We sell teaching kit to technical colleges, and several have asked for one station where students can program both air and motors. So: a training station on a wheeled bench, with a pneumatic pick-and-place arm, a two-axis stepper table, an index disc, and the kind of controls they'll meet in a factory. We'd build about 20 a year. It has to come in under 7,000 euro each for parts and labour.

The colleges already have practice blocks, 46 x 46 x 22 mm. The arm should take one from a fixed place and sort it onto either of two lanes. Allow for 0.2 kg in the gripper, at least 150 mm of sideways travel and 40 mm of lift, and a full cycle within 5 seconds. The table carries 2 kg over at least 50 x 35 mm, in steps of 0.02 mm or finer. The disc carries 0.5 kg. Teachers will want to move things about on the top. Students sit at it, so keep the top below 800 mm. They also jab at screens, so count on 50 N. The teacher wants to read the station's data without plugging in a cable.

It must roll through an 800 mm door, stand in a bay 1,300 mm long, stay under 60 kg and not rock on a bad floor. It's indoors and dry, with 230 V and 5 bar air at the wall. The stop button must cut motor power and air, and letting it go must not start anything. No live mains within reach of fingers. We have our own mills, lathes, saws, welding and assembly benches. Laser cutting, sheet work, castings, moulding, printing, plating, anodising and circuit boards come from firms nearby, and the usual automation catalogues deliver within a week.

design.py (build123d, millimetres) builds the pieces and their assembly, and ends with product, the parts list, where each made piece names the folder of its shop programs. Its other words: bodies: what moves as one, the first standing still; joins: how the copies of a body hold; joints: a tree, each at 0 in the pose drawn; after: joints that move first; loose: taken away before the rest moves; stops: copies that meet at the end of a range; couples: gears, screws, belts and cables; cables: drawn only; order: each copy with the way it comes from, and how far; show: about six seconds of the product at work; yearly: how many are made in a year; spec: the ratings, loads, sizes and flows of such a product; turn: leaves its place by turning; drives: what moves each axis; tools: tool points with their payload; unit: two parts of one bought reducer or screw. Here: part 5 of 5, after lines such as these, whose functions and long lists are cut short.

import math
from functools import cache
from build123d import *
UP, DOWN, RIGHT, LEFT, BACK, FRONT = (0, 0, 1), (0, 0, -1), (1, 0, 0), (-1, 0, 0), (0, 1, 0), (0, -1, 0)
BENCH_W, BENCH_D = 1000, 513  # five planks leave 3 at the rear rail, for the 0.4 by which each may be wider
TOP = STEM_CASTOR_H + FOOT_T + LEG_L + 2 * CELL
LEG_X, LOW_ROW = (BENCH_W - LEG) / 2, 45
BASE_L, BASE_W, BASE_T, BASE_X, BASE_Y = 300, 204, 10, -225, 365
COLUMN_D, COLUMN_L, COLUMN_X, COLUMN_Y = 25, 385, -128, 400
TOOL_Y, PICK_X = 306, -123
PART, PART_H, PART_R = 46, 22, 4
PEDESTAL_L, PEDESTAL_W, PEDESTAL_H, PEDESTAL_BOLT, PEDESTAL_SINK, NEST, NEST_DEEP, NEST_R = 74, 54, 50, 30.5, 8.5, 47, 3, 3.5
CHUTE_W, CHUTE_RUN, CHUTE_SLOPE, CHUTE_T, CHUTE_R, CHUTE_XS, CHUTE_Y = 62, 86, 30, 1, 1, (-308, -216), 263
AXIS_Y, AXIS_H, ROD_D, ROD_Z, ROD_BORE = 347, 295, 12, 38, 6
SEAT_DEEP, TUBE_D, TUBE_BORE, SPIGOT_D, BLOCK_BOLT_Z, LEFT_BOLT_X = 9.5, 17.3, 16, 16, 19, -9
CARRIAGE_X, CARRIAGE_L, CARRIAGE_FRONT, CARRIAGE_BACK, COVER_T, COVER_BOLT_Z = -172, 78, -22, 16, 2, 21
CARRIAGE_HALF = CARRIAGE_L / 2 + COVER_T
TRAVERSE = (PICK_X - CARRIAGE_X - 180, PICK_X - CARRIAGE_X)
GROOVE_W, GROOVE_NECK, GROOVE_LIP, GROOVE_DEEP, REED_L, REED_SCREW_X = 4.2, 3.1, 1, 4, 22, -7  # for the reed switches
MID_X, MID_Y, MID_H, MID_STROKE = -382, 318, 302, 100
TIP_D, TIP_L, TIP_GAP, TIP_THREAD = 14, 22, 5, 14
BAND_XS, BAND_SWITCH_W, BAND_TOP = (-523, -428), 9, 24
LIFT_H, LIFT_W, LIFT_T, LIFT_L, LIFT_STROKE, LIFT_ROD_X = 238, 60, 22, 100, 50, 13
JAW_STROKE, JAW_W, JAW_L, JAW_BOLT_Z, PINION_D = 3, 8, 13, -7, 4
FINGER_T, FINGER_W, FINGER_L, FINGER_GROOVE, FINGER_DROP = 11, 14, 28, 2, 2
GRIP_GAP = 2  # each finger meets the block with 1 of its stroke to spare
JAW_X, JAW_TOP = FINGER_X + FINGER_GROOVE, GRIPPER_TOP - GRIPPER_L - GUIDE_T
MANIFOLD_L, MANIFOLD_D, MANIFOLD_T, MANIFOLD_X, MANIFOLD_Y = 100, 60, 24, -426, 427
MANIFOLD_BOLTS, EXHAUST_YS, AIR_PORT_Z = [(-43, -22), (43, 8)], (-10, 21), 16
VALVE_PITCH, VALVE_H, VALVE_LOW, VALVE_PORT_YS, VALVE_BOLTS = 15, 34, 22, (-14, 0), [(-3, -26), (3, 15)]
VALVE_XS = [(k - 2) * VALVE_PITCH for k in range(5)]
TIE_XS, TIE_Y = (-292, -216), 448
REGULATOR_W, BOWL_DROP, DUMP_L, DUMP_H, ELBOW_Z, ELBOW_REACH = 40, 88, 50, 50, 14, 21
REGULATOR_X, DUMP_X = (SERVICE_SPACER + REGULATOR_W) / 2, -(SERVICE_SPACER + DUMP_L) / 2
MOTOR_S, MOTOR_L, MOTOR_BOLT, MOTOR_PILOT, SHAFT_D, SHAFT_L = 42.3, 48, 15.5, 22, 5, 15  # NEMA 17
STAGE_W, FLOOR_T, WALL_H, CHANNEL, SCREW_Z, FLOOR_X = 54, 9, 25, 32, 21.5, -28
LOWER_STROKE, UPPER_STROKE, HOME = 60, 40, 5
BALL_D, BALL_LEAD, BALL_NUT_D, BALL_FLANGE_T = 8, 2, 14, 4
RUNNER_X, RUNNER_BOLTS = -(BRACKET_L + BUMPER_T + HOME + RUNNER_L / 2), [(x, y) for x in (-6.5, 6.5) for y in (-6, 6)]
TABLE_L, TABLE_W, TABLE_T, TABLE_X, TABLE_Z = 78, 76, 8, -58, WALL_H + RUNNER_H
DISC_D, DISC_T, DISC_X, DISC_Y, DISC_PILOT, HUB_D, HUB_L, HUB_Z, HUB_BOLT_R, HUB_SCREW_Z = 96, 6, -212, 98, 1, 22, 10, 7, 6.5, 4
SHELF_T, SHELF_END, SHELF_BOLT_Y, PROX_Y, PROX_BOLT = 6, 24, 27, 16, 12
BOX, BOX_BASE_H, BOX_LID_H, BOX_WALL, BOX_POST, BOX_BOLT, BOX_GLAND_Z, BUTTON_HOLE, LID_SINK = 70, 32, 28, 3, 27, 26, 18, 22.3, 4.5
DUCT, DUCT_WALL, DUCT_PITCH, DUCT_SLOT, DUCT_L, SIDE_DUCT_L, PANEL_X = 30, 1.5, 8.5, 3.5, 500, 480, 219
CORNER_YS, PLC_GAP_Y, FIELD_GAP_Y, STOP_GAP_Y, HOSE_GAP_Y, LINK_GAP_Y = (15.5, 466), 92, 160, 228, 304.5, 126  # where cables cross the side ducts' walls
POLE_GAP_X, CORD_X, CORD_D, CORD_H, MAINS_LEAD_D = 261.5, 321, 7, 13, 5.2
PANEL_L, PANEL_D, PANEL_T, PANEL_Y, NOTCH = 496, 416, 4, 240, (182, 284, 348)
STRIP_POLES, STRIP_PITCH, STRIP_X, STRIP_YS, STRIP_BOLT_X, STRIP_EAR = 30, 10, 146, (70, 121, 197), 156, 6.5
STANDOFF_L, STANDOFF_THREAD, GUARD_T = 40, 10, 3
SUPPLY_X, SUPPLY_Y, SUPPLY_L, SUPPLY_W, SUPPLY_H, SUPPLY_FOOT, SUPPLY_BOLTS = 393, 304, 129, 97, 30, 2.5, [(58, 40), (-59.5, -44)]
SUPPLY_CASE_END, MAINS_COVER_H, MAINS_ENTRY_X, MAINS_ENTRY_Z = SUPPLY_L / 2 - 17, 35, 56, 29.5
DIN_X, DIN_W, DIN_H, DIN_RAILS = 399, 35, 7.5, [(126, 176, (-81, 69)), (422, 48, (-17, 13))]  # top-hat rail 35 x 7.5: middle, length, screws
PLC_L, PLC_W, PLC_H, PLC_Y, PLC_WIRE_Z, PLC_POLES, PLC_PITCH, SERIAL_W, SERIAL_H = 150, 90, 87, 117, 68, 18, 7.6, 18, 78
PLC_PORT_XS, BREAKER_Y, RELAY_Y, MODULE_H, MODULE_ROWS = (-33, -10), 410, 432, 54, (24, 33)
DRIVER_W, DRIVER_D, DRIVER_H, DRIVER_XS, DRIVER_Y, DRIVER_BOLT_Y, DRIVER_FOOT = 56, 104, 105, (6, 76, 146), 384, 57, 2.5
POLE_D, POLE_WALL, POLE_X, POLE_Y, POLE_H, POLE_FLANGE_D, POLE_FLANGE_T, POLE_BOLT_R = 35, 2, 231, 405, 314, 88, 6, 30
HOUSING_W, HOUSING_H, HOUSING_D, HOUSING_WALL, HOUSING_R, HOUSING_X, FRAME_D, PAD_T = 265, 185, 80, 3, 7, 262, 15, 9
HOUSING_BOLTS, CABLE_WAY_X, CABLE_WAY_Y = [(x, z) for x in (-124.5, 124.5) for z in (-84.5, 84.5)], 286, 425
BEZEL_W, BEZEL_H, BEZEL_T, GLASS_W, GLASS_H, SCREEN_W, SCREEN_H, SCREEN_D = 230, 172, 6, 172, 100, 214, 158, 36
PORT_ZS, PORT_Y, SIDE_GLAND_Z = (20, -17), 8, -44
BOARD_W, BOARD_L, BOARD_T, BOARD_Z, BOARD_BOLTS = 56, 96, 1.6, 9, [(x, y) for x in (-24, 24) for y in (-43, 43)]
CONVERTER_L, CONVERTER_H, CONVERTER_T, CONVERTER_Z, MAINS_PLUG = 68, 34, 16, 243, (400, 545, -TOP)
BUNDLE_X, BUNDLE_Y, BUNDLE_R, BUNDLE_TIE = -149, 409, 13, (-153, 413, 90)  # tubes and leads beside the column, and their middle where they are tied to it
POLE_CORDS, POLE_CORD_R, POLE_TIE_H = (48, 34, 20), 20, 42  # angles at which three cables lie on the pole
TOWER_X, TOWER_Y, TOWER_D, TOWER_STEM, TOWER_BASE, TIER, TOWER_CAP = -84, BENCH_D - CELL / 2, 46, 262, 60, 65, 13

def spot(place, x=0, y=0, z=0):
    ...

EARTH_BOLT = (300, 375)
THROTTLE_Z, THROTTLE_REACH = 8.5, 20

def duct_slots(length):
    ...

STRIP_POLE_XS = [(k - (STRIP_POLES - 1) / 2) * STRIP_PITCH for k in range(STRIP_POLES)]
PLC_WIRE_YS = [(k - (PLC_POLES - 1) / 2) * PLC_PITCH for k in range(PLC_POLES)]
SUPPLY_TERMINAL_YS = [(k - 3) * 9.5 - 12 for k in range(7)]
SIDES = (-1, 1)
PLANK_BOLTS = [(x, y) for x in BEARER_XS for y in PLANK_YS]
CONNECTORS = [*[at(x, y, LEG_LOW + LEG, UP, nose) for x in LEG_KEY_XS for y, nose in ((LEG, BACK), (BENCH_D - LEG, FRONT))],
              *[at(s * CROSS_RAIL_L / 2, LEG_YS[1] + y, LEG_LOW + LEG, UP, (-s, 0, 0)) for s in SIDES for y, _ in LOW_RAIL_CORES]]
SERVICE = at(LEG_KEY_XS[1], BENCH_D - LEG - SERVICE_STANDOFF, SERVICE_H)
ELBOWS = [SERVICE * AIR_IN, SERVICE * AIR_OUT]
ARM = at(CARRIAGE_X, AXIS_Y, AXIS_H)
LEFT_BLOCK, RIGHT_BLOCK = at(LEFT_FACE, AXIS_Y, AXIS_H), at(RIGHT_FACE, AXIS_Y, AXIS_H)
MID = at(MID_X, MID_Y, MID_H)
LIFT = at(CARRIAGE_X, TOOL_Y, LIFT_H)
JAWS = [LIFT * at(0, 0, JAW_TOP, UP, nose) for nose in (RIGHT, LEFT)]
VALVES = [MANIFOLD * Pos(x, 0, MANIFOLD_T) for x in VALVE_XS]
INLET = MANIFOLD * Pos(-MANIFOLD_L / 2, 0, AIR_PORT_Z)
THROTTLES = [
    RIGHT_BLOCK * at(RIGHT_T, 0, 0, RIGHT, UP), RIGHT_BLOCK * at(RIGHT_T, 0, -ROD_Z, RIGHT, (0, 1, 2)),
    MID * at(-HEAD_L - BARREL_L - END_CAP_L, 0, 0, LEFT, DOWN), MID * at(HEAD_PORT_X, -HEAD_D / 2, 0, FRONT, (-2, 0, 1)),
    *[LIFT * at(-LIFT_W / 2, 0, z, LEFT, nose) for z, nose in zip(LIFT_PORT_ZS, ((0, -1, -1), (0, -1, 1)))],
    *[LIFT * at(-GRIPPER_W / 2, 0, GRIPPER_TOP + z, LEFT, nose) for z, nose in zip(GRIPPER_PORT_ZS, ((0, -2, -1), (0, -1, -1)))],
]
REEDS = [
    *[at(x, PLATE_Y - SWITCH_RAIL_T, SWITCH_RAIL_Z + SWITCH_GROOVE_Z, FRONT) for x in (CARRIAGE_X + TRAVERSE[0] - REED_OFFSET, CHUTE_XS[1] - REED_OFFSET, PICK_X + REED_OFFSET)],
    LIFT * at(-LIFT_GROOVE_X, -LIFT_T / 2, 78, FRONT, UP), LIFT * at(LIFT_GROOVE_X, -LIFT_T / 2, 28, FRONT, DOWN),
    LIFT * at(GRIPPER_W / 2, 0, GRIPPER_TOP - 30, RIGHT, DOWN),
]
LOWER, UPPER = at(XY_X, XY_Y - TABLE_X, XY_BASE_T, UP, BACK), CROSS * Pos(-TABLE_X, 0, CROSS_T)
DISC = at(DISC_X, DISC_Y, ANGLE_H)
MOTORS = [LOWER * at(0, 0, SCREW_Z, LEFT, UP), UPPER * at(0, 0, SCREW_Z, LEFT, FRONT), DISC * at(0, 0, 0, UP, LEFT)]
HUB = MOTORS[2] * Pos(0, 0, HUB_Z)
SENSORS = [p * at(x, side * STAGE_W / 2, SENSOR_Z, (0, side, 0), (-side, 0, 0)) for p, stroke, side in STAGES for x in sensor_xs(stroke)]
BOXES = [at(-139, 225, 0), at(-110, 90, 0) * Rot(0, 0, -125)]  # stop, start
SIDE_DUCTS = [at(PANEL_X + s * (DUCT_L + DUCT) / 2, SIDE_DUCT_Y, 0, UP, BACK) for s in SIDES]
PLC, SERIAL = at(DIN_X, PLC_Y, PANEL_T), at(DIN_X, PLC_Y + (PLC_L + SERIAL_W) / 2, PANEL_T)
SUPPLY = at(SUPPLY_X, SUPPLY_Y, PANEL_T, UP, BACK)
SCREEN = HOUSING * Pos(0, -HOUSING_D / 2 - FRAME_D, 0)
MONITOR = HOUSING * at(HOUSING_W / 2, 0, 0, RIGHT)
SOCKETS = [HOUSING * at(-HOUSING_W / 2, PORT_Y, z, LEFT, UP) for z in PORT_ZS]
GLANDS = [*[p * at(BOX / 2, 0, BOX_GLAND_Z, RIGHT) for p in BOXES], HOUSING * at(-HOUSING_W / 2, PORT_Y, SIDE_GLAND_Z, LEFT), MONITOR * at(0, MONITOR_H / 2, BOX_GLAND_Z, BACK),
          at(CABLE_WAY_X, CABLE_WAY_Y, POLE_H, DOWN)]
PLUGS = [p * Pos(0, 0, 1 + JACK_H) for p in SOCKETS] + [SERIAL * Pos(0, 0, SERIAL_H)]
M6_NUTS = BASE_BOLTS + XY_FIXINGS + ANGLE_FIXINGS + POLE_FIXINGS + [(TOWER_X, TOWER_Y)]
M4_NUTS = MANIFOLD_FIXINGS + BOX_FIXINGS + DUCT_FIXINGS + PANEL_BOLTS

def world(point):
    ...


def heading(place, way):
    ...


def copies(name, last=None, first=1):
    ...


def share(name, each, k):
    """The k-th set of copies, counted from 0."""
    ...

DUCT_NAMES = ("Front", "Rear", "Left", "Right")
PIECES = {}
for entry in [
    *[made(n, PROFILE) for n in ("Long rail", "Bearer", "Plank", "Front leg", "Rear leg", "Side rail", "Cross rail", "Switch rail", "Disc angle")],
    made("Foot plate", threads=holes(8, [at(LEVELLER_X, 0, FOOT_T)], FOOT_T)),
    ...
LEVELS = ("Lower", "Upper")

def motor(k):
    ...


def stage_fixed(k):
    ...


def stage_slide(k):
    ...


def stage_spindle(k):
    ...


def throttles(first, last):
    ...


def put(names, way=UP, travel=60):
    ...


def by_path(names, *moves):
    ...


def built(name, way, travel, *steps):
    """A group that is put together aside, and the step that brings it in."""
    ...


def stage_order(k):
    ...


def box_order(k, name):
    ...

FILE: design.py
# The lock nuts of the ball screws, the stop tip, the set screws and all screws on moving bodies go in with medium thread locker.
# Rails and master runner lie against their reference edges. The nut block's screws are tightened last, with the table at the motor end, so that the nut takes its line from the screw.
FRAME_SCREWS, ACROSS = copies("Frame screw"), BENCH_W + 20
CORNERS, CORNER_SCREWS, CROSS_DOWELS = copies("Corner connector", len(CONNECTORS)), copies("Connector screw"), copies("Stage dowel", 14, 13)
ORDER = [
    put(copies("Long rail", 2)),
    *[step for k, way in ((1, RIGHT), (0, LEFT), (2, RIGHT)) for step in built(
        f"bearer {k + 1}", way, 540 if k == 1 else 50, put(f"Bearer-{k + 1}"), put(FRAME_SCREWS[2 * k], FRONT), put(FRAME_SCREWS[2 * k + 1], BACK))],
    *[step for k, leg in enumerate(copies("Front leg", 2) + copies("Rear leg", 2)) for step in built(f"leg {k + 1}", (LEFT, RIGHT)[k % 2], 80, put(leg), put(FRAME_SCREWS[6 + 2 * k:8 + 2 * k]))],
    *[step for k in (0, 1) for step in built(
        f"side rail {k + 1}", DOWN, 110, put(f"Side rail-{k + 1}"), put(FRAME_SCREWS[14 + 4 * k:18 + 4 * k:2], FRONT), put(FRAME_SCREWS[15 + 4 * k:18 + 4 * k:2], BACK),
        put(CORNERS[4 * k:4 + 4 * k:2], FRONT), put(CORNERS[1 + 4 * k:4 + 4 * k:2], BACK), put(CORNER_SCREWS[8 * k:8 + 8 * k:2]))],
    *built("cross rail", DOWN, 110, put("Cross rail-1"), put(FRAME_SCREWS[22:24], LEFT), put(FRAME_SCREWS[24:], RIGHT), put(CORNERS[8:10], LEFT), put(CORNERS[10:], RIGHT), put(CORNER_SCREWS[16::2])),
    *[put(name, heading(p, RIGHT), 20) for name, p in zip(CORNER_SCREWS[1::2], CONNECTORS)],
    put(copies("Hammer nut M6", len(PLANK_BOLTS + M6_NUTS) + 4, len(PLANK_BOLTS + M6_NUTS) + 3), UP, 220),
    put(copies("Foot plate", 4), DOWN), put(copies("Foot plate screw"), DOWN),
    *[put([f"Castor {part}-{k}" for part in ("head", "fork", "wheel")], DOWN, 30) for k in range(1, 5)],
    *[step for k in range(1, 5) for step in built(f"foot {k}", DOWN, 50, put(f"Levelling foot-{k}"), put(f"Foot nut-{k}"))],
    *[put(name) for name in copies("Plank", 5)], put(copies("Hammer nut M6", len(PLANK_BOLTS)), RIGHT, ACROSS), put(copies("Plank washer", len(PLANK_BOLTS)), DOWN), put(copies("Plank screw"), DOWN),
    put(copies("Hammer nut M6", len(PLANK_BOLTS + M6_NUTS) + 1, len(PLANK_BOLTS) + 1) + copies("Hammer nut M4", len(M4_NUTS)), RIGHT, ACROSS),
    *[put(name, (LEFT, RIGHT)[k >= 5], 20) for k, name in enumerate(copies("Plank cap", 10))], put(copies("Rail cap", 2), LEFT, 20), put(copies("Rail cap", 4, 3), RIGHT, 20),
    put("Slot cover-1", UP, 20), put("Leg pad-1", FRONT), put("Link plate-1", FRONT), put(copies("Link screw"), FRONT), put(f"Hammer nut M6-{len(PLANK_BOLTS + M6_NUTS) + 2}", BACK, 20),
    *built("service unit", FRONT, 60, put(["Service unit bracket-1", "Air regulator-1", "Filter bowl-1", "Dump valve-1"]), put("Air elbow-1", RIGHT), put("Air elbow-2", LEFT), put("Silencer-3", DOWN)),
    put(copies("Service unit screw"), FRONT, 100),

    put("Arm base-1"), put(copies("Base screw")),
    *built("column", UP, 60, put("Column-1"), put("Column pin-1", RIGHT), put("Column foot-1", UP, COLUMN_L + 10), put("Column pin-2", RIGHT)), put(copies("Column foot screw")), put(copies("Column set screw"), BACK),
    put("Pedestal-1"), put(copies("Pedestal screw")), put(copies("Chute", 2)), put(copies("Chute screw")), put(copies("Tie base", 2)),
    *built("valves", UP, 80, put("Manifold-1"), *[put([f"Valve-{k}", f"Valve coil-{k}"]) for k in range(1, 6)], put(copies("Valve screw")), put(copies("Port plug", 2)),
           put(copies("Silencer", 2), RIGHT), put("Pressure switch-1", LEFT)), put(copies("Manifold screw"), UP, 80),
    put("Workpiece-1"),

    *built("table base", UP, 60, put("Table base-1"), put(copies("Stage dowel", 2))), put(copies("Table base screw")), *stage_order(0),
    *built("cross plate", UP, 60, put("Cross plate-1"), put(copies("Stage dowel", 8, 7)), put(CROSS_DOWELS, DOWN)), put(copies("Cross plate screw")), *stage_order(1),
    put("Disc angle-1"), put(copies("Angle screw")),
    *built("disc drive", UP, 70, put("Motor shelf-1"), put(motor(2), DOWN), put(share("Motor screw", 4, 2)), put("Disc sensor-1"), put("Disc sensor screw-1"), put("Disc hub-1"), put("Hub set screw-1", FRONT)),
    put(copies("Shelf screw")), put("Disc-1"), put(copies("Disc screw")),
    *box_order(0, "Stop"), *box_order(1, "Start"),

    *built("arm", UP, 160,
           put("Back plate-1"), put(copies("Block dowel", 4), FRONT), put("Column clamp-1", BACK), put(copies("Clamp screw"), FRONT), put(copies("Pinch screw"), RIGHT), put("Switch rail-1", FRONT), put(copies("Switch rail screw"), FRONT),
           *[put(name, RIGHT, 240) for name in copies("Reed switch", 3)], put(copies("Reed screw", 3), FRONT),
           *built("slide", FRONT, 70,
                  put("Carriage-1"), put("Switch magnet-1", DOWN), put(copies("Bush spacer", 2), LEFT), put(copies("Ball bush", 2), LEFT), put(copies("Ball bush", 4, 3), RIGHT),
                  put(["Traverse tube-1", "Traverse piston-1", "Magnet sleeve-1"], LEFT, 170), put("Carriage cover-1", LEFT, 170), put("Carriage cover-2", RIGHT, 100),
                  put(copies("Cover screw", 2), LEFT, 170), put(copies("Cover screw", 4, 3), RIGHT, 100), put(["Guide rod-1", "Hollow guide rod-1"], LEFT, 170),
                  {"put": copies("O-ring", 2) + copies("Tube O-ring", 2), "in_place": "opened"},
                  *built("left end", LEFT, 30, put("Left block-1"), put("Air plug-1", DOWN), put(["Stop screw-1", "Stop pad-1"], RIGHT), put("Stop nut-1", LEFT)),
                  *built("right end", RIGHT, 30, put("Right block-1"), put(["Stop screw-2", "Stop pad-2"], LEFT), put("Stop nut-2", RIGHT), *[put(t, RIGHT) for t in throttles(1, 2)])),
           put(copies("Block screw"), FRONT), put("Stop spacer-1", FRONT),
           *built("middle stop", FRONT, 60, put(["Stop cylinder-1", "Stop cylinder rod-1"]), put("Stop tip-1", RIGHT), put(copies("Band switch", 2)),
                  {"put": copies("Switch band", 2), "in_place": "wound"}, put(throttles(3, 3)[0], LEFT)),
           put(copies("Middle stop screw"), FRONT, 80), put(throttles(4, 4)[0], FRONT), put("Lift plate-1", FRONT), put(copies("Lift plate screw"), FRONT),
           *built("lift", FRONT, 60, put(["Lift cylinder-1", *copies("Lift rod", 2), "Lift yoke-1"]), *[put(t, LEFT) for t in throttles(5, 6)], put(copies("Reed switch", 5, 4), UP, 100), put(copies("Reed screw", 5, 4), FRONT),
                  *built("gripper", DOWN, 30, put(["Gripper-1", "Right jaw-1", "Left jaw-1", "Gripper pinion-1"]), put("Reed switch-6"), put("Reed screw-6", RIGHT), put("Gripper adapter-1"), put(copies("Adapter screw", 2))),
                  put(copies("Adapter screw", 4, 3), DOWN, 110), *[put(t, LEFT) for t in throttles(7, 8)],
                  put("Finger-1", RIGHT), put("Finger-2", LEFT), put("Finger screw-1", RIGHT), put("Finger screw-2", LEFT)),
           put(copies("Lift screw"), FRONT)),

    *built("panel", UP, 160,
           put("Panel-1"), put(["Power supply-1", "Mains cover-1"]), put(copies("Stepper driver", 3)), put(copies("Foot screw"), UP, 140), put(["PLC rail-1", "Relay rail-1", "Earth tag-1"]), put("Toothed washer-1"), put(copies("Device screw"), UP, 140),
           put(["Cord saddle-1", "Cord bar-1"]), put(copies("Cord clamp screw"), UP, 140),
           *[put([f"Terminal strip-{k}", f"Strip terminals-{k}"]) for k in (1, 2, 3)], put(copies("Strip screw")),
           put("Serial adapter-1", UP, 130), put(["PLC-1", "PLC cover-1"], UP, 130), put("Circuit protector-1", UP, 130), put("Stop relay-1", UP, 130), put(copies("Standoff", 8))),
    put(copies("Panel screw")), put(["Front duct-1", "Rear duct-1"]), put(["Left duct-1", "Right duct-1"]), put(copies("Duct screw")), put(copies("Duct lid", 2)), put(copies("Side duct lid", 2)),
    put(["Terminal guard-1", "Supply guard-1"]), put(copies("Guard screw")), put(copies("Round plug", 2)), put("Serial plug-3"),
    *built("pole", UP, 140, put("Pole-1"), put("Pole flange-1", DOWN), put("Pole flange-2")),
    by_path(copies("Pole screw", 3), (UP, 160), (BACK, 140)), by_path("Pole screw-4", (UP, 160), (FRONT, 420)),
    *built("housing", UP, 60, put("Screen housing-1"), put(copies("Insert M4", 4), FRONT), put(copies("Insert M4", 6, 5), RIGHT), put(copies("Insert M6", 4), DOWN),
           put(copies("Serial socket", 2), LEFT), put(copies("Socket screw", 4), LEFT), put(copies("Socket nut", 4), RIGHT, 20), put("Gland-3", LEFT), put("Gland nut-1", RIGHT, 20), put("Gland-5", DOWN), put("Gland nut-2", UP, 20),
           put("Monitor box-1", RIGHT), put(copies("Monitor screw"), RIGHT), put("Monitor board-1", RIGHT), put(copies("Board screw"), RIGHT), put("Gland-4"),
           put("Monitor lid-1", RIGHT), put(copies("Monitor lid screw"), RIGHT)),
    by_path(copies("Housing screw")[::2], (DOWN, 40), (FRONT, 420)), by_path(copies("Housing screw")[1::2], (DOWN, 40), (BACK, 140)),
    *built("screen", FRONT, 60, put("Screen frame-1"), put(["Touch screen-1", "Screen glass-1", "Screen gasket-1"], FRONT),
           *[by_path(share("Screen clip", 2, k), (way, 5), (BACK, 60)) for k, way in enumerate((RIGHT, LEFT))], put(copies("Clip screw"), BACK)),
    put(copies("Screen frame screw"), FRONT), put(copies("Serial plug", 2), LEFT), put("Converter-1", BACK, 100), {"put": ["Converter tie-1", "Pole tie-1", "Column tie-1", *copies("Lead tie", 2)], "in_place": "tied"}, put("Mains plug-1", BACK),
    put(["Tower stem-1", "Tower base-1", "Green light-1", "Amber light-1", "Red light-1", "Tower cap-1", "Tower bolt-1"], UP, 30),
]

def cable(d, finish, *route):
    """A cable through corners (x, y, h), each rounded to 3.2 d or to its fourth figure. A body's name starts a run on that body, and the cable hangs free from run to run."""
    runs, through = [("bench", [])], []
    for corner in route:
        if isinstance(corner, str):
            runs.append((corner, []))
        else:
            runs[-1][1].append((*corner, 3.2 * d)[:4])
    for body, corners in (run for run in runs if run[1]):
        points = [Vector(c[:3]) for c in corners]
        legs = [b - a for a, b in zip(points, points[1:])]
        ways = [leg.normalized() for leg in legs]
        cuts = [0, *[c[3] * math.tan(math.radians(a.get_angle(b)) / 2) for c, a, b in zip(corners[1:], ways, ways[1:])], 0]
        room = [min(1, leg.length / (a + b + 1e-9)) for leg, a, b in zip(legs, cuts, cuts[1:])]
        cuts = [cut * min(room[max(k - 1, 0):k + 1]) for k, cut in enumerate(cuts)]
        for k, way in enumerate(ways):
            start, end = points[k] + way * cuts[k], points[k + 1] - way * cuts[k + 1]
            through += [[body, world(p), [round(v, 3) for v in way]] for p in ([start, end] if (end - start).length > 1 else [end if k else start])]
    return {"d": d, "finish": finish, "through": through}


def twin(finishes, route, *ends):
    """A two-core lead: the cores run side by side along the route, and each goes on to its own terminal."""
    return [cable(CORE_D, finish, *[c if isinstance(c, str) else (*[v + side * 0.6 for v in c[:3]], *c[3:], 10)[:4] for c in route], *end) for side, finish, end in zip(SIDES, finishes, ends)]


def lane(k):
    """Where the k-th wire of a bundle lies: across, and above the bench."""
    return (k % 5 - 2) * 2.4, 8 + k // 5 % 6 * 2.2


def pole(strip, k, side):
    """A strip's terminal, on its front (-1) or back (1) row."""
    return STRIP_X + STRIP_POLE_XS[k], STRIP_YS[strip] + side * 9.4, WIRE_H


def to_pole(strip, k, side, y, h=None):
    return [(pole(strip, k, side)[0], y, h or WIRE_H), pole(strip, k, side)]


def to_input(k, y):
    """From the left duct's outer wall at y, through the ducts, to an input's field terminal."""
    u, h = lane(k + 15)
    slot = min((PANEL_X + x for x in duct_slots(DUCT_L)), key=lambda x: abs(x - pole(0, k, -1)[0]))
    return [(LEFT_DUCT_X + u, y + u, h), (LEFT_DUCT_X + u, CORNER_YS[0] + u, h), (slot, CORNER_YS[0] + u, h), (slot, DUCT + 6, h), *to_pole(0, k, -1, STRIP_YS[0] - 19)]


def to_output(k, y, terminal):
    """Likewise, in the k-th lane, to a terminal (strip, pole, row) beside the gap behind the outputs' strip."""
    u, h = lane(k)
    return [(LEFT_DUCT_X + u, y + u, h), (LEFT_DUCT_X + u, FIELD_GAP_Y + u, h), *to_pole(*terminal, FIELD_GAP_Y + u, h)]


def plc_wire(side, k):
    """Inputs on the left, outputs on the right; both reach their strips through the front duct."""
    half = PLC_POLES // 2
    y, (u, h), high = PLC_Y + PLC_WIRE_YS[k], lane(k + half * (side + 1)), 6.2 + 1.8 * (k % half)
    slot = PANEL_X + DUCT_PITCH * ((14 - k // half) if side < 0 else (27 + k // half))
    bow = DIN_X + side * (PLC_W / 2 + (20 if side < 0 else 11) + k % 4 * 2.5)
    return cable(1.8, YELLOW, (DIN_X + side * (PLC_W / 2 - 10), y, PANEL_T + PLC_WIRE_Z), (bow, y, PANEL_T + PLC_WIRE_Z, 16), (slot, DUCT + 14 + 2 * k, high, 6 + k), (slot, CORNER_YS[0] + u, high),
                 (LEFT_DUCT_X + u, CORNER_YS[0] + u, h), (LEFT_DUCT_X + u, PLC_GAP_Y + 3 + u, h), *to_pole((side + 1) // 2, k, -side, PLC_GAP_Y + 3 + u, h))


def from_throttle(k, out):
    return [spot(THROTTLES[k], x, 0, THROTTLE_Z) for x in (THROTTLE_REACH - 10, THROTTLE_REACH + out)]


def from_reed(k, out):
    return [spot(REEDS[k], x, 0, 2) for x in (REED_L / 2, REED_L / 2 + out)]


def from_elbow(k):
    """Out of the service unit's inlet or outlet, to behind the bench."""
    x, y, h = spot(ELBOWS[k], 7, 0, ELBOW_Z)
    return [(x, y, h), (x, HOSE_Y, h)]


def to_valve(valve, port):
    """Down beside the column, and in an arch to a valve's port."""
    x, y, v = MANIFOLD_X + VALVE_XS[valve], MANIFOLD_Y + VALVE_PORT_YS[port], (valve - 1.5) * 4.2
    top, near = 148 - 10 * valve, HARNESS_Y + 4.2 * port
    return [(HARNESS_X - 26 + v, near - 12, 255, 40), *[(BUNDLE_X + v, BUNDLE_Y - 5.2 + 4.2 * port, h, 40) for h in (195, 125)], (HARNESS_X + v, near, 46 - v, 40), (-245, near, 46 - v, 90), (-355 + 2 * valve, y, top, 70),
            (x, y, top, 62 - 8 * valve), (x, y, MANIFOLD_T + VALVE_H - 6)]

def switch_lead(k, finish, *route):
    """A reed switch's lead: along the route to behind the back plate, down beside the column, and on to its input and to +24 V."""
    u, v = (k % 4 - 1.5) * LEAD_D, k // 4 * LEAD_D
    column = [(HARNESS_X - 26 + u, HARNESS_Y - 4 + v, 250, 30), *[(BUNDLE_X + u, BUNDLE_Y + 4 + v, h, 30) for h in (190, 125)], (HARNESS_X + u, HARNESS_Y + 9 + v, 75, 30), (COLUMN_X, CORNER_YS[1] + u, 17 + v, 20),
              (-68, CORNER_YS[1] + u, 17 + v)]
    return twin((finish, finish), [*route, *column], to_input(k, CORNER_YS[1]), to_input(18 + k, CORNER_YS[1]))


def valve_lead(k):
    """From a coil, over the tie bases to its output and to the switched +24 V."""
    across = lane(k)[0]
    route = [spot(VALVES[k], 0, 40, 34), spot(VALVES[k], 0, 40, 52 - 2 * k), (-380 + 3 * k, 462, 74 - 3 * k, 14), (-345, TIE_Y + across, 16, 20), (TIE_XS[1] + 20, TIE_Y + across, 16, 30),
             (-160, CORNER_YS[1] + across, 14, 30), (-68, CORNER_YS[1] + across, 14)]
    return twin((BLACK_WIRE, RED), route, to_output(k, CORNER_YS[1], (1, VALVE_POLE + k, 1)), to_output(6 + k, CORNER_YS[1], (2, driver_pole(k // 2, 2), -1)))


def in_wrap(k):
    """The arch of the spiral wrap, from its front to behind the back plate; k says where a tube or lead lies in it."""
    u, v = (3.6 * math.cos(k), 3.6 * math.sin(k)) if k else (0, 0)
    return ["bench", *[(x + u, y + v, h, 46) for x, y, h in WRAP_ARCH]]


def motor_lead(k):
    return [spot(MOTORS[k], 0, -MOTOR_S / 2 + out, 6 - MOTOR_L) for out in (3, -17)]


def field_lane(k):
    return (k % 4 - 1.5) * 4.2 + FIELD_GAP_Y + 3, 7 + k // 4 * 4


def driver_pole(k, n):
    """On the rear strip: the first of the motor's four poles, the first of pulse and direction, +24 V switched, 0 V."""
    return 5 + 8 * k + (0, 4, 6, 7)[n]


def driver_lead(d, finish, k, top, n):
    """From a plug on a driver, down beside it and under the guard to the n-th of its terminals."""
    x, y, h = DRIVER_XS[k] + top[0], DRIVER_Y + top[1], PANEL_T + DRIVER_H + top[2]
    beside = DRIVER_XS[k] + DRIVER_W / 2 + 5 + 2 * (n % 3)
    return cable(d, finish, (x, y, h), (x, y, h + 4 * d), (beside, y - 20, h + 4 * d), (beside, DRIVER_Y - 70, 14), (beside, 262, WIRE_H), *to_pole(2, driver_pole(k, n), 1, 232))


def coil(turns):
    """The spare length of the air hose, lying on the terminal guard."""
    for step in range(1, turns * 8):
        layer, along = divmod(step / 8, 6)
        r, a = 106 + (along - 3) * (7, -6.5, 5.5)[int(layer)] + 3 * math.sin(step * 0.57), math.radians(125 + 45 * step)
        yield COIL[0] + 1.08 * r * math.cos(a), COIL[1] + 1.08 * r * math.sin(a), PANEL_T + STANDOFF_L + GUARD_T + 4.5 + 7 * step / 48 + 4 * layer + 1.2 * math.sin(step * 0.9), 100


def on_pole(k, h, *radius):
    a = math.radians(POLE_CORDS[k])
    return POLE_X + POLE_CORD_R * math.cos(a), POLE_Y + POLE_CORD_R * math.sin(a), h, *radius


def behind_screen(k):
    """From a plug on the housing's left side, round its back and down the pole into the rear duct, where it passes over the mains cord."""
    x, y, h = spot(PLUGS[k], z=38)
    return [(x, y, h), (62 - 4 * k, y, h), (62 - 4 * k, POLE_Y + 50 + 5 * k, 462 - 12 * k, 22), (200, POLE_Y + 48 + 5 * k, 455 - 12 * k, 40), (POLE_X + 20 + 5 * k, POLE_Y + 48 + 5 * k, 290, 60),
            (POLE_X + 24 + 5 * k, POLE_Y + 46, 215, 60), on_pole(k, 150, 60), on_pole(k, 15), (POLE_GAP_X - 3 + 5 * k, POLE_Y + 38, 15), (POLE_GAP_X - 3 + 5 * k, CORNER_YS[1] - 3 + 5 * k, CORD_H + 6.5),
            (RIGHT_DUCT_X + 3 + 2 * k, CORNER_YS[1] - 3 + 5 * k, CORD_H + 6.5), (RIGHT_DUCT_X + 3 + 2 * k, LINK_GAP_Y + 3 - 6 * k, 13), (456, LINK_GAP_Y + 3 - 6 * k, 13)]


HOSE_Y, MAINS_LEAD_X, MAINS_ENTRY = BENCH_D + 22, 463, spot(SUPPLY, MAINS_ENTRY_X, SUPPLY_TERMINAL_YS[0] - 6.5, MAINS_ENTRY_Z)
LEAD_D, CORE_D = 3, 1.6  # a sensor's three-core lead, and one core of a twin lead
PULSE_POLE, VALVE_POLE, TOWER_POLE = 0, 6, 11  # the first output of each group
BLACK_WIRE, YELLOW, RED, BLUE, WHITE, GREY, EARTH = "black plastic", "#e2c21c plastic", "#b8232b plastic", "#2456b8 plastic", "#e8e8e2 plastic", "#b4b5ae plastic", "#3f9a3a plastic"
LEFT_DUCT_X, RIGHT_DUCT_X, WIRE_H, HARNESS_X, HARNESS_Y, COIL = spot(SIDE_DUCTS[0])[0], spot(SIDE_DUCTS[1])[0], PANEL_T + STRIP_EAR + 2.5, -158, 412, (172, 150)
WRAP_ARCH, WRAP_END = [(-279, 283, 358), (-298, 296, 426), (-238, 388, 384), (-184, 398, 328), (-184, 398, 285)], [(-214, 276, 186), (-220, 276, 202)]
SUPPLY_TERMINALS = [spot(SUPPLY, SUPPLY_L / 2 - 6.3, y, 18.5) for y in SUPPLY_TERMINAL_YS]  # L, N, earth, 0 V, 0 V, +24 V, +24 V
MODULE_WIRE_H, UPPER_WIRE_H, DIN_LEFT, DIN_RIGHT = *[PANEL_T + z for z in MODULE_ROWS], DIN_X - PLC_W / 2 + 5, DIN_X + PLC_W / 2 - 5

# Supply rails
#   230 V: mains cord in its clamp, 3 A circuit protector, a sheathed two-core lead, power supply. No live core lies outside a sheath, shroud or cover. The earth core has its own screw and toothed washer on the bare panel.
#   24 V 4.5 A: from the power supply to poles 18-28 of the front strip (+) and 18-29 of the middle strip (0 V); PLC (pole 17 of each), sensors, tower light, screen and monitoring box, 1.8 A in all.
#   24 V switched, 2.4 A: in at the stop relay's lower row and out at its upper, to the rear strip; the three drivers, the valves' common and the dump valve.
#   The stop button's two NC contacts hold that relay. When it drops, the motors stop, and the dump valve shuts the air off and vents the manifold: no cylinder is driven by air, and each can be pushed aside; only the gripper's spring still closes its jaws, with 10 N each.
#   Releasing the button restores nothing. The start button's second contact resets the relay (pole 29 of the front strip), the air comes back softly, and only a further press starts the cycle.
#   Air, 5 bar: hose, filter regulator, dump valve, pressure switch, manifold; valves 1 to 4 work the traverse, middle stop, lift and gripper, and the fifth is spare and plugged. The coiled hose is unrolled to the room's outlet.
#   Without current a valve's spring leaves its rear port fed; the tubes for the lift's "up" and the gripper's "closed" go there.
# Inputs, on the front strip: 0-2 traverse reeds, 3-4 lift reeds, 5 gripper reed, 6-7 middle stop switches, 8-11 stage limits, 12 disc index, 13 start, 14 stop relay's feedback, 15 air pressure.
#   Every contact and PNP sensor switches +24 V onto its input; the inputs' common, pole 16, is at 0 V.
# Outputs, on the middle strip: 0-2, the PLC's fast ones, the three drivers' pulses; 3-5 their directions, 6-10 valves, 11-13 tower light. They switch to their common, pole 16, at 0 V.
# The stages' drivers are set to 0.6 A, so that a motor stalls at 0.2 N m, or 560 N on its screw: about half of what screw and thrust bearings bear.
# Each motor's four-core cable, 2 A a core, meets its driver's on the rear strip; the stop button has poles 1-4 there.
# Cables of motors, signals, sensors, buttons, tower light and screen hold several cores, which fan out to their poles and commons; each is drawn to its first pole only
# The cord's L and N end inside the protector's shroud, and its earth core runs on unbroken to the tag; it is drawn as a wire of its own
CABLES = [
    # air
    cable(6, BLACK_WIRE, *from_elbow(1), (spot(INLET, -15)[0], HOSE_Y, -40, 60), (spot(INLET, -15)[0], HOSE_Y, AIR_PORT_Z), spot(INLET, -15, 12)),
    cable(6, BLACK_WIRE, *from_elbow(0), (from_elbow(0)[0][0], HOSE_Y, 6), (from_elbow(0)[0][0], 489, 6), (-130, 484, 8, 40), (-90, CORNER_YS[1], 12), (LEFT_DUCT_X, CORNER_YS[1], 12), (LEFT_DUCT_X, HOSE_GAP_Y, 12),
          (40, HOSE_GAP_Y, 12, 40), (105, HOSE_GAP_Y - 4, 54, 40), (100, 255, 53, 30), *coil(18), (262, 52, 74, 80), (304, 84, 68)),
    cable(4, BLACK_WIRE, *from_throttle(0, 58)[:1], (*from_throttle(0, 58)[1], 25), (-110, 381, 384, 60), (-178, 383, 360, 40), *to_valve(0, 0)),
    cable(4, BLACK_WIRE, *from_throttle(1, 14), (-44, 358, 310), (-44, 358, 368, 25), (-110, 381, 377, 60), (-174, 387, 352, 40), *to_valve(0, 1)),
    cable(4, BLACK_WIRE, *from_throttle(2, 2), (-520, 340, 274, 40), (-480, 365, 286, 60), (-415, 390, 296, 60), (-195, 390, 296, 25), *to_valve(1, 0)),
    cable(4, BLACK_WIRE, *from_throttle(3, 56), (-478, 345, 332), (-415, 390, 304, 60), (-190, 392, 304, 25), *to_valve(1, 1)),
    cable(4, BLACK_WIRE, "carriage", *from_throttle(4, 16), (-245, 278, 305), *in_wrap(1), *to_valve(2, 0)),
    cable(4, BLACK_WIRE, "carriage", *from_throttle(5, 14), (-238, 277, 296), *in_wrap(2), *to_valve(2, 1)),
    cable(4, BLACK_WIRE, "head", *from_throttle(6, 26), (-196, 250, 156), (-216, 268, 162), (-214, 274, 186), WRAP_END[1], *in_wrap(3), *to_valve(3, 0)),
    cable(4, BLACK_WIRE, "head", *from_throttle(7, 26), (-214, 262, 168), (-215, 277, 190), WRAP_END[1], *in_wrap(4), *to_valve(3, 1)),
    cable(14, "black rubber", "head", *WRAP_END, *in_wrap(0)),  # spiral wrap
    # the arm's switches and valves
    *[core for k in (0, 1) for core in switch_lead(k, BLACK_WIRE, *from_reed(k, 12), (spot(REEDS[k], 26)[0], 354, 192, 14), (spot(REEDS[k], 45)[0], 386, 196, 14),
                                                   (spot(REEDS[k], 45)[0] - 45 * k, 388, 282), (HARNESS_X - 26, 392, 282))],
    *switch_lead(2, BLACK_WIRE, *from_reed(2, 12), (spot(REEDS[2], 23)[0], 354, 204), (PICK_X + 10, 381, 204), (HARNESS_X + 10, 381, 225), (HARNESS_X - 30, 384, 285)),
    *switch_lead(3, WHITE, "carriage", *from_reed(3, 18), (-222, 284, 345), (-232, 282, 305), (-252, 278, 308), *in_wrap(5)),
    *switch_lead(4, WHITE, "carriage", *from_reed(4, 20), (-200, 284, 232, 18), (-222, 278, 252), (-230, 277, 268), *in_wrap(6)),
    *switch_lead(5, WHITE, "head", *from_reed(5, 14), (-138, 286, 166), (-150, 284, 200), (-186, 278, 176), (-210, 274, 172), WRAP_END[1], *in_wrap(7)),
    *[core for k, x in enumerate(BAND_XS) for core in switch_lead(6 + k, BLACK_WIRE, (x + 11, MID_Y, MID_H + 18), (x + 22, MID_Y, MID_H + 18), (x + 24, 342, MID_H + 15 + 7 * k),
                                                                  (-418, 354, MID_H + 15 + 5 * k), (-418, 384, MID_H + 12), (-188, 386, MID_H + 12, 20))],
    *[core for k in range(len(VALVES)) for core in valve_lead(k)],
    *twin((BLACK_WIRE, RED), [spot(SERVICE, DUMP_X - 15, 0, DUMP_H), spot(SERVICE, DUMP_X - 28, 0, DUMP_H), (-515, BENCH_D + 8, -110), (-470, BENCH_D + 8, 4), (-470, 476, 4), (-130, 476, 4, 30), (-68, CORNER_YS[1] + 6, 12)],
          *[to_output(11 + k, CORNER_YS[1], (2, driver_pole(2, n), -1)) for k, n in enumerate((3, 2))]),  # dump valve
    *twin((BLACK_WIRE, RED), [spot(INLET, -14, -12, 16), spot(INLET, -14, -26, 16), (-488, 380, 4), (-482, 312, 6), (-379, 312, 6), (-379, 262, 14, 20), (-345, 200, 15, 30), (-300, *field_lane(8), 30)],
          to_input(15, FIELD_GAP_Y), to_input(26, FIELD_GAP_Y)),  # pressure switch
    cable(4, GREY, (TOWER_X, TOWER_Y, 20), (TOWER_X, CORNER_YS[1] + 5, 20), *to_output(5, CORNER_YS[1], (1, TOWER_POLE, 1))),
    # table and disc
    cable(4, BLACK_WIRE, *motor_lead(0), (-362, 225, 14, 20), (-330, field_lane(3)[0], 6, 30), (-90, *field_lane(3)), *to_pole(2, driver_pole(0, 0), -1, *field_lane(3))),
    cable(4, BLACK_WIRE, "saddle", spot(MOTORS[1], 0, 3 - MOTOR_S / 2, 6 - MOTOR_L), spot(MOTORS[1], 0, -8 - MOTOR_S / 2, 6 - MOTOR_L), "bench", (-262, *field_lane(2)), *to_pole(2, driver_pole(1, 0), -1, *field_lane(2))),
    cable(4, BLACK_WIRE, spot(MOTORS[2], 0, 3 - MOTOR_S / 2, 6 - MOTOR_L), (DISC_X, *field_lane(1)), *to_pole(2, driver_pole(2, 0), -1, *field_lane(1))),
    *[cable(LEAD_D, BLACK_WIRE, spot(p, 0, 0, 18), spot(p, 0, 0, 30 + 3 * k), (-476 - 3 * k, 306 + 3 * k, 6), (-385 + 3 * k, 306 + 3 * k, 6), (-385 + 3 * k, 262, 12, 20), (-345, 205, 11, 30), (-300, *field_lane(6 + k), 30),
            *to_input(8 + k, FIELD_GAP_Y)) for k, p in enumerate(SENSORS[:2])],
    *[cable(LEAD_D, (WHITE, BLACK_WIRE)[k], "saddle", spot(p, 0, 0, 18), spot(p, 0, 0, 28 + 3 * k), (-385, 133 - 3 * k, 62), "bench", (-320, 135 - 4 * k, 4), (-280, *field_lane(4 + k), 30), *to_input(10 + k, FIELD_GAP_Y))
      for k, p in enumerate(SENSORS[2:])],
    cable(LEAD_D, BLACK_WIRE, spot(DISC, 0, PROX_Y + 22, SHELF_T + 3), spot(DISC, 0, PROX_Y + 35, SHELF_T + 3), (DISC_X + 6, *field_lane(4)), *to_input(12, FIELD_GAP_Y)),
    # buttons
    cable(3.4, BLACK_WIRE, spot(BOXES[1], 14, 0, BOX_GLAND_Z), spot(BOXES[1], 78, 0, BOX_GLAND_Z), (-112, 4, 6, 30), (-72, CORNER_YS[0] - 4, 10, 30), *to_input(13, 0)[2:]),
    cable(4, BLACK_WIRE, spot(BOXES[0], 14, 0, BOX_GLAND_Z), spot(BOXES[0], 70, 0, BOX_GLAND_Z), (-66, 250, 40), (-50, 322, 42, 24), (41, 322, 46, 24), (41, 270, 14, 20), *to_pole(2, 1, 1, 232)),
    cable(2.4, BLACK_WIRE, *to_pole(2, 1, -1, FIELD_GAP_Y + 12)[::-1], (314, FIELD_GAP_Y + 12, 16), (314, RELAY_Y + 4, MODULE_WIRE_H), (DIN_LEFT, RELAY_Y + 4, MODULE_WIRE_H)),
    # drivers: motor, pulse and direction, +24 V switched, 0 V
    *[driver_lead(d, finish, k, top, n) for k in range(3) for n, (d, finish, top) in enumerate(((3.2, BLACK_WIRE, (15, -20, 11)), (2.4, WHITE, (16, 36, 24)), (2, RED, (15, -32, 11)), (2, BLUE, (15, -39, 11))))],
    *[cable(2.4, WHITE, *to_pole(1, PULSE_POLE + k, 1, 152 - 3 * k)[::-1], *to_pole(2, driver_pole(k, 1), -1, 174)) for k in range(3)],
    *[cable(2, RED, (DIN_LEFT, RELAY_Y - 4, UPPER_WIRE_H), (318, RELAY_Y - 4, UPPER_WIRE_H), (318, 168 - 2.2 * k, 20), *to_pole(2, driver_pole(k, 2), -1, 168 - 2.2 * k, 20)) for k in range(3)],
    *[cable(2, BLUE, *to_pole(1, 18 + 2 * k, 1, 148 + 2.2 * k)[::-1], *to_pole(2, driver_pole(k, 3), -1, 176 - 2.2 * k)) for k in range(3)],
    # PLC
    *[plc_wire(side, k) for side in SIDES for k in range(PLC_POLES)],
    *[cable(2, finish, (DIN_RIGHT, RELAY_Y + s * 4, MODULE_WIRE_H), (452, RELAY_Y + s * 4, MODULE_WIRE_H), (466, RELAY_Y + s * DUCT_PITCH, 14), (RIGHT_DUCT_X - 6 + s, RELAY_Y + s * DUCT_PITCH, 14),
            (RIGHT_DUCT_X - 6 + s, CORNER_YS[0], 20), *to_input(k, 0)[2:]) for s, finish, k in ((1, RED, 14), (-1, WHITE, 29))],  # the relay's feedback and reset
    # mains
    cable(CORD_D, BLACK_WIRE, (MAINS_PLUG[0] + 20, MAINS_PLUG[1], 12 - TOP), (LEG_X, MAINS_PLUG[1], 12 - TOP), (LEG_X, BENCH_D + 6, 120 - TOP, 60), (LEG_X, BENCH_D + 6, -45, 40), (CORD_X, BENCH_D + 24, -40, 30),
          (CORD_X, BENCH_D + 24, CORD_H), (CORD_X, BREAKER_Y, CORD_H), (DIN_LEFT + 12, BREAKER_Y, CORD_H)),
    cable(2.4, EARTH, (DIN_LEFT + 12, BREAKER_Y, CORD_H), (335, BREAKER_Y, CORD_H), (EARTH_BOLT[0], BREAKER_Y, 6.2), (EARTH_BOLT[0], EARTH_BOLT[1] + 10, 6.2)),
    cable(MAINS_LEAD_D, BLACK_WIRE, (DIN_RIGHT - 12, BREAKER_Y, MODULE_WIRE_H), (MAINS_LEAD_X, BREAKER_Y, MODULE_WIRE_H), (MAINS_LEAD_X, *MAINS_ENTRY[1:]), MAINS_ENTRY),
    *[cable(2, finish, MAINS_ENTRY, (*end[:2], MAINS_ENTRY[2]), end) for finish, end in zip(("brown plastic", BLUE), SUPPLY_TERMINALS)],
    cable(2.4, EARTH, SUPPLY_TERMINALS[2], (SUPPLY_TERMINALS[2][0], 392, 22.5), (325, 400, 12), (EARTH_BOLT[0], 400, 6.2), (EARTH_BOLT[0], EARTH_BOLT[1] + 10, 6.2)),
    # 24 V
    *[cable(2.4, finish, SUPPLY_TERMINALS[n], (SUPPLY_TERMINALS[n][0], 383 + n, 22.5), (306 + n, 383 + n, 22.5), (306 + n, 95, 16), *to_pole(strip, 28 + strip, side, 95, 16))
      for n, finish, strip, side in ((5, RED, 0, 1), (3, BLUE, 1, -1))],
    cable(2.4, RED, SUPPLY_TERMINALS[6], (SUPPLY_TERMINALS[6][0], 383, 22.5), (340, 390, 34), (340, RELAY_Y - 4, MODULE_WIRE_H), (DIN_LEFT, RELAY_Y - 4, MODULE_WIRE_H)),
    cable(2, BLUE, SUPPLY_TERMINALS[4], (SUPPLY_TERMINALS[4][0], 385, 22.5), (344, 393, UPPER_WIRE_H), (344, RELAY_Y + 4, UPPER_WIRE_H), (DIN_LEFT, RELAY_Y + 4, UPPER_WIRE_H)),
    *[cable(1.8, RED, *to_pole(0, a, 1, 98, 22)[::-1], *to_pole(0, b, 1, 98, 22)) for a, b in [(18, 21), *[(k, k + 2) for k in range(18, 27)]]],
    *[cable(2, BLUE, *to_pole(1, a, -1, 98)[::-1], *to_pole(1, b, -1, 98)) for a, b in ((18, 20), (20, 22), (22, 24), (24, 26), (26, 29))],
    cable(1.8, RED, *to_pole(0, 19, -1, 48)[::-1], *to_pole(0, 17, -1, 48)),  # the PLC's supply and commons
    *[cable(1.8, BLUE, *to_pole(1, a, 1, 144, 16)[::-1], *to_pole(1, b, 1, 144, 16)) for a, b in ((18, 16), (20, 17))],
    cable(1.8, BLUE, *to_pole(1, 18, -1, 102, 18)[::-1], *to_pole(0, 16, 1, 89, 18)),
    # screen and monitoring box
    cable(4.5, GREY, *behind_screen(0), (468, 185, 168, 40), (DIN_X, spot(PLUGS[2])[1], 172, 26), spot(PLUGS[2], z=38)),
    cable(4.5, BLACK_WIRE, *behind_screen(1), (464, 172, 148, 30), (DIN_X + PLC_PORT_XS[1], PLC_Y + PLC_L / 2 - 10, 150, 24), spot(PLC, PLC_PORT_XS[1], PLC_L / 2 - 10, PLC_H + 24)),
    *[cable(4, GREY, spot(p, z=-12), spot(p, z=-42), (spot(p, z=-42)[0], spot(SCREEN, 0, SCREEN_D)[1], spot(p)[2])) for p in SOCKETS],
    cable(4, BLACK_WIRE, spot(PLC, PLC_PORT_XS[0], PLC_L / 2 - 10, PLC_H + 24), spot(PLC, PLC_PORT_XS[0], PLC_L / 2 - 10, PLC_H + 60), (322, 300, 190, 80), (318, 431, 205, 40), (312, 431, CONVERTER_Z), (POLE_X + CONVERTER_L - 8, 431, CONVERTER_Z)),
    cable(4, BLACK_WIRE, (POLE_X - 8, 431, CONVERTER_Z), (190, 431, CONVERTER_Z + 10, 30), (180, 455, 310, 40), (120, 456, 345, 30), (84, 450, 362, 14), spot(GLANDS[2], z=46), spot(GLANDS[2], z=-14), spot(SCREEN, -SCREEN_W / 2 + 20, SCREEN_D, SIDE_GLAND_Z)),
    cable(4, BLACK_WIRE, (POLE_X + 50, 431, CONVERTER_Z + CONVERTER_H / 2), (POLE_X + 50, 431, 285), (POLE_X + 56, 454, 305), (320, 454, 490, 60), (*spot(GLANDS[3])[:2], 545, 16), spot(GLANDS[3], z=-12), spot(MONITOR, 0, BOARD_L / 2 - 5, BOARD_Z + BOARD_T + 3)),
    cable(4, BLACK_WIRE, spot(SCREEN, CABLE_WAY_X - HOUSING_X, SCREEN_D, -60), spot(GLANDS[4], z=-32), spot(GLANDS[4], z=36), (POLE_X + 31, POLE_Y + 3, 258, 30), on_pole(2, 200, 60), on_pole(2, 16, 18),
          (311, 330, 12, 30), (311, 95, 12), *to_pole(0, 27, 1, 95)),
]


def slide(name, on, moves, point, axis, span, **more):
    return {"name": name, "type": "slide", "on": on, "moves": moves, "at": world(point), "axis": list(axis), "range": list(span), **more}


def hinge(name, on, moves, place):
    return {"name": name, "type": "hinge", "on": on, "moves": moves, "at": world(spot(place)), "axis": heading(place, UP)}


def stops(joint, span, *pairs):
    return [{"joint": joint, "at": end, "between": list(pair)} for end, pair in zip(span, pairs)]


CARRY, CARRY_R = TRAVERSE[1] - TRAVERSE[0], 50000  # from the nest to the left chute
CARRY_TURN = 2 * math.degrees(math.atan(CARRY / 2 / CARRY_R))
DROP = math.floor(PEDESTAL_H - NEST_DEEP - CHUTE_T - (TOOL_Y + PART / 2 - CHUTE_Y) * math.tan(math.radians(CHUTE_SLOPE)))  # from the open fingers onto the chute
MIDDLE = MID_X + TIP_GAP + TIP_L + MID_STROKE + CARRIAGE_HALF - CARRIAGE_X  # the traverse against the middle stop
Y_TRAVEL, X_TRAVEL = (HOME - LOWER_STROKE, HOME), (HOME - UPPER_STROKE, HOME)
product = {
    "name": "Cartesian training station",
    "yearly": 20,
    "pieces": PIECES,
    "bodies": {
        "bench": [],
        "carriage": ["Carriage-1", "Traverse piston-1", "Magnet sleeve-1", "Switch magnet-1", "Lift plate-1", "Lift cylinder-1", *copies("Ball bush", 4), *copies("Bush spacer", 2), *copies("Carriage cover", 2), *copies("Cover screw"),
                     *copies("Lift plate screw"), *copies("Lift screw"), *copies("Reed switch", 5, 4), *copies("Reed screw", 5, 4), *sum(throttles(5, 6), [])],
        "head": [*copies("Lift rod", 2), "Lift yoke-1", "Gripper adapter-1", "Gripper-1", "Reed switch-6", "Reed screw-6", *copies("Adapter screw"), *sum(throttles(7, 8), [])],
        "right jaw": ["Right jaw-1", "Finger-1", "Finger screw-1"],
        "left jaw": ["Left jaw-1", "Finger-2", "Finger screw-2"],
        "pinion": ["Gripper pinion-1"],
        "stop rod": ["Stop cylinder rod-1", "Stop tip-1"],
        "lower screw": stage_spindle(0),
        "saddle": [*stage_slide(0), "Cross plate-1", *copies("Cross plate screw"), *CROSS_DOWELS, *stage_fixed(1)],
        "upper screw": stage_spindle(1),
        "table": stage_slide(1),
        "disc": ["Motor rotor-3", "Disc hub-1", "Hub set screw-1", "Disc-1", *copies("Disc screw")],
        "workpiece": ["Workpiece-1"],
    },
    "joins": [
        *[[f"Plank cap-{k + 1}", f"Plank-{k % 5 + 1}", "press"] for k in range(10)], *[[f"Rail cap-{k + 1}", f"Long rail-{k % 2 + 1}", "press"] for k in range(4)],
        ["Leg pad-1", "Front leg-2", "glue"], ["Column clamp-1", "Column-1", "clamp"], ["Switch magnet-1", "Carriage-1", "glue"], *[[c, "Arm base-1", "glue"] for c in copies("Tie base", 2)],
        *[[f"Switch band-{k}", held, "clamp"] for k in (1, 2) for held in ("Stop cylinder-1", f"Band switch-{k}")],
        *[[c, "Column-1", "press"] for c in copies("Column pin", 2)], *[[c, "Back plate-1", "press"] for c in copies("Block dowel", 4)], ["Slot cover-1", "Plank-3", "snap"],
        *[[c, host, "press"] for k, host in enumerate(("Table base-1", "Motor bracket-1", "End plate-1", "Cross plate-1", "Motor bracket-2", "End plate-2", "Cross plate-1")) for c in share("Stage dowel", 2, k)],
        ["Traverse piston-1", "Magnet sleeve-1", "magnet"],  # through the tube's wall
        ["Screen glass-1", "Touch screen-1", "glue"], *[[f"Strip terminals-{k}", f"Terminal strip-{k}", "press"] for k in (1, 2, 3)],  # sold bonded, and screwed into moulded-in links
        *[[f"Valve coil-{k}", f"Valve-{k}", "press"] for k in range(1, 6)],  # sold screwed on
        *[[c, "Valve-5", "press"] for c in copies("Port plug", 2)],  # held by the push-in collets
        *[[f"Coupling-{k + 1}", shaft, "clamp"] for k in (0, 1) for shaft in (f"Motor rotor-{k + 1}", f"{LEVELS[k]} ball screw-1")],
        *[[f"Bumper-{k + 1}", f"{('Motor bracket', 'End plate')[k // 2 % 2]}-{k // 4 + 1}", "glue"] for k in range(8)],
        *[[lid, f"{name} duct-1", "snap"] for lid, name in zip(copies("Duct lid", 2) + copies("Side duct lid", 2), DUCT_NAMES)],
        ["Converter tie-1", "Pole-1", "tie"], ["Converter tie-1", "Converter-1", "tie"], ["Pole tie-1", "Pole-1", "tie"], ["Column tie-1", "Column-1", "tie"],
        ["PLC-1", "PLC rail-1", "snap"], ["Serial adapter-1", "PLC rail-1", "snap"], ["Circuit protector-1", "Relay rail-1", "snap"], ["Stop relay-1", "Relay rail-1", "snap"],
        *[[c, "PLC-1", "press"] for c in copies("Round plug", 2)], *[[c, host, "press"] for c, host in zip(copies("Serial plug", 3), [*copies("Serial socket", 2), "Serial adapter-1"])],  # plugged in, and held by their sprung contacts
        *[[c, "Pole-1", "weld"] for c in copies("Pole flange", 2)],  # MIG fillets
        *[[c, "Screen housing-1", "press"] for c in copies("Insert M4", 6) + copies("Insert M6", 4)],  # knurled, and melted in hot
    ],
    "joints": [
        slide("traverse", "bench", "carriage", spot(ARM), RIGHT, TRAVERSE),
        slide("lift", "carriage", "head", spot(LIFT), DOWN, (0, LIFT_STROKE)),
        slide("grip", "head", "right jaw", spot(JAWS[0], JAW_X), LEFT, (0, JAW_STROKE)),
        slide("left jaw", "head", "left jaw", spot(JAWS[1], JAW_X), RIGHT, (0, JAW_STROKE)),
        hinge("pinion", "head", "pinion", JAWS[0] * Pos(0, 0, 5)),
        slide("middle stop", "bench", "stop rod", spot(MID), RIGHT, (0, MID_STROKE)),
        slide("table y", "bench", "saddle", spot(LOWER, RUNNER_X, 0, SCREW_Z), BACK, Y_TRAVEL),
        slide("table x", "saddle", "table", spot(UPPER, RUNNER_X, 0, SCREW_Z), RIGHT, X_TRAVEL),
        hinge("lower screw", "bench", "lower screw", MOTORS[0]),
        hinge("upper screw", "saddle", "upper screw", MOTORS[1]),
        hinge("disc", "bench", "disc", MOTORS[2]),
        {"name": "workpiece", "type": "turn-slide", "on": "bench", "moves": "workpiece", "at": world((PICK_X - CARRY / 2, TOOL_Y - CARRY_R, BASE_T + PEDESTAL_H)), "axis": list(UP),
         "range": {"slide": [-DROP, LIFT_STROKE], "turn": [0, 3 * CARRY_TURN]}, "after": {"traverse": TRAVERSE[0], "workpiece.slide": 4 * NEST_DEEP}, "loose": True},
    ],
    "stops": [
        *stops("traverse", TRAVERSE, ("Carriage cover-1", "Stop pad-1"), ("Carriage cover-2", "Stop pad-2")),
        *stops("lift", (0, LIFT_STROKE), *[("Lift rod-1", "Lift cylinder-1")] * 2),
        *stops("grip", (0, JAW_STROKE), *[("Right jaw-1", "Gripper-1")] * 2),
        *stops("middle stop", (0, MID_STROKE), *[("Stop cylinder rod-1", "Stop cylinder-1")] * 2),
        *stops("table y", Y_TRAVEL, ("Lower runner-1", "Bumper-3"), ("Lower runner-1", "Bumper-1")),
        *stops("table x", X_TRAVEL, ("Upper runner-1", "Bumper-7"), ("Upper runner-1", "Bumper-5")),
    ],
    "couples": [
        {"follows": "pinion", "drive": "grip", "ratio": math.degrees(2 / PINION_D), "between": ["Gripper pinion-1", "Right jaw-1"], "unit": True},
        {"follows": "left jaw", "drive": "pinion", "ratio": math.radians(PINION_D / 2), "between": ["Left jaw-1", "Gripper pinion-1"], "unit": True},
        *[{"follows": f"{level.lower()} screw", "drive": joint, "ratio": 360 / BALL_LEAD, "between": [f"{level} ball screw-1", f"{level} ball nut-1"], "unit": True}
          for level, joint in zip(LEVELS, ("table y", "table x"))],
    ],
    "drives": [  # air at 5 bar; the steppers at a third of their holding torque on the screws, at half on the disc
        {"joint": "traverse", "by": ["Traverse tube-1", "Traverse piston-1"], "rated": 70, "peak": 100, "speed": 250},
        {"joint": "lift", "by": ["Lift cylinder-1", "Lift rod-1"], "rated": 105, "peak": 150, "speed": 150},
        {"joint": "grip", "by": ["Gripper-1", "Right jaw-1"], "rated": 30, "peak": 34, "speed": 30},
        {"joint": "middle stop", "by": ["Stop cylinder-1", "Stop cylinder rod-1"], "rated": 110, "peak": 157, "speed": 200},
        {"joint": "table y", "by": ["Motor stator-1", "Motor rotor-1"], "rated": 250, "peak": 500, "speed": 20},
        {"joint": "table x", "by": ["Motor stator-2", "Motor rotor-2"], "rated": 250, "peak": 500, "speed": 20},
        {"joint": "disc", "by": ["Motor stator-3", "Motor rotor-3"], "rated": 0.27, "peak": 0.5, "speed": 360},
    ],
    "tools": [
        {"on": "Gripper-1", "at": world(spot(LIFT, z=JAW_TOP - FINGER_L)), "payload_kg": 0.2},
        {"on": "Stage table-2", "at": world(spot(UPPER, TABLE_X, 0, TABLE_Z + TABLE_T)), "payload_kg": 2},
        {"on": "Disc-1", "at": world(spot(HUB, z=HUB_L - DISC_PILOT + DISC_T)), "payload_kg": 0.5},
    ],
    "cables": CABLES,
    "order": ORDER,
    "show": [
        {"move": {"middle stop": MID_STROKE, "table y": -12}, "seconds": 0.6},
        {"move": {"traverse": MIDDLE, "table x": -10, "disc": 90}, "seconds": 0.5},
        {"move": {"traverse": TRAVERSE[1], "middle stop": 0, "table y": -26, "table x": -24}, "seconds": 0.7},
        {"move": {"lift": LIFT_STROKE, "table x": X_TRAVEL[0], "disc": 180}, "seconds": 0.6},
        {"move": {"grip": GRIP_GAP}, "seconds": 0.2},
        {"move": {"lift": 0, "workpiece.slide": LIFT_STROKE, "table y": -38}, "seconds": 0.6},
        {"move": {"traverse": TRAVERSE[0], "workpiece.turn": CARRY_TURN, "table y": -50, "table x": -15, "disc": 270}, "seconds": 1.2},
        {"move": {"lift": LIFT_STROKE, "workpiece.slide": 0, "table x": -3}, "seconds": 0.6},
        {"move": {"grip": 0}, "seconds": 0.2},
        {"move": {"workpiece.slide": -DROP}, "seconds": 0.1},
        {"move": {"lift": 0, "table y": -36, "disc": 360}, "seconds": 0.7},
    ],
    "spec": {"grams": 47000, "volts": 230, "watts": 108,
             "flows": [{"of": "air", "bar": 5, "in": world(spot(RIGHT_BLOCK, SEAT_DEEP + 1, 0, -ROD_Z)), "out": world(spot(LEFT_BLOCK, 14, 0, 0)), "bore": 2}]},
}
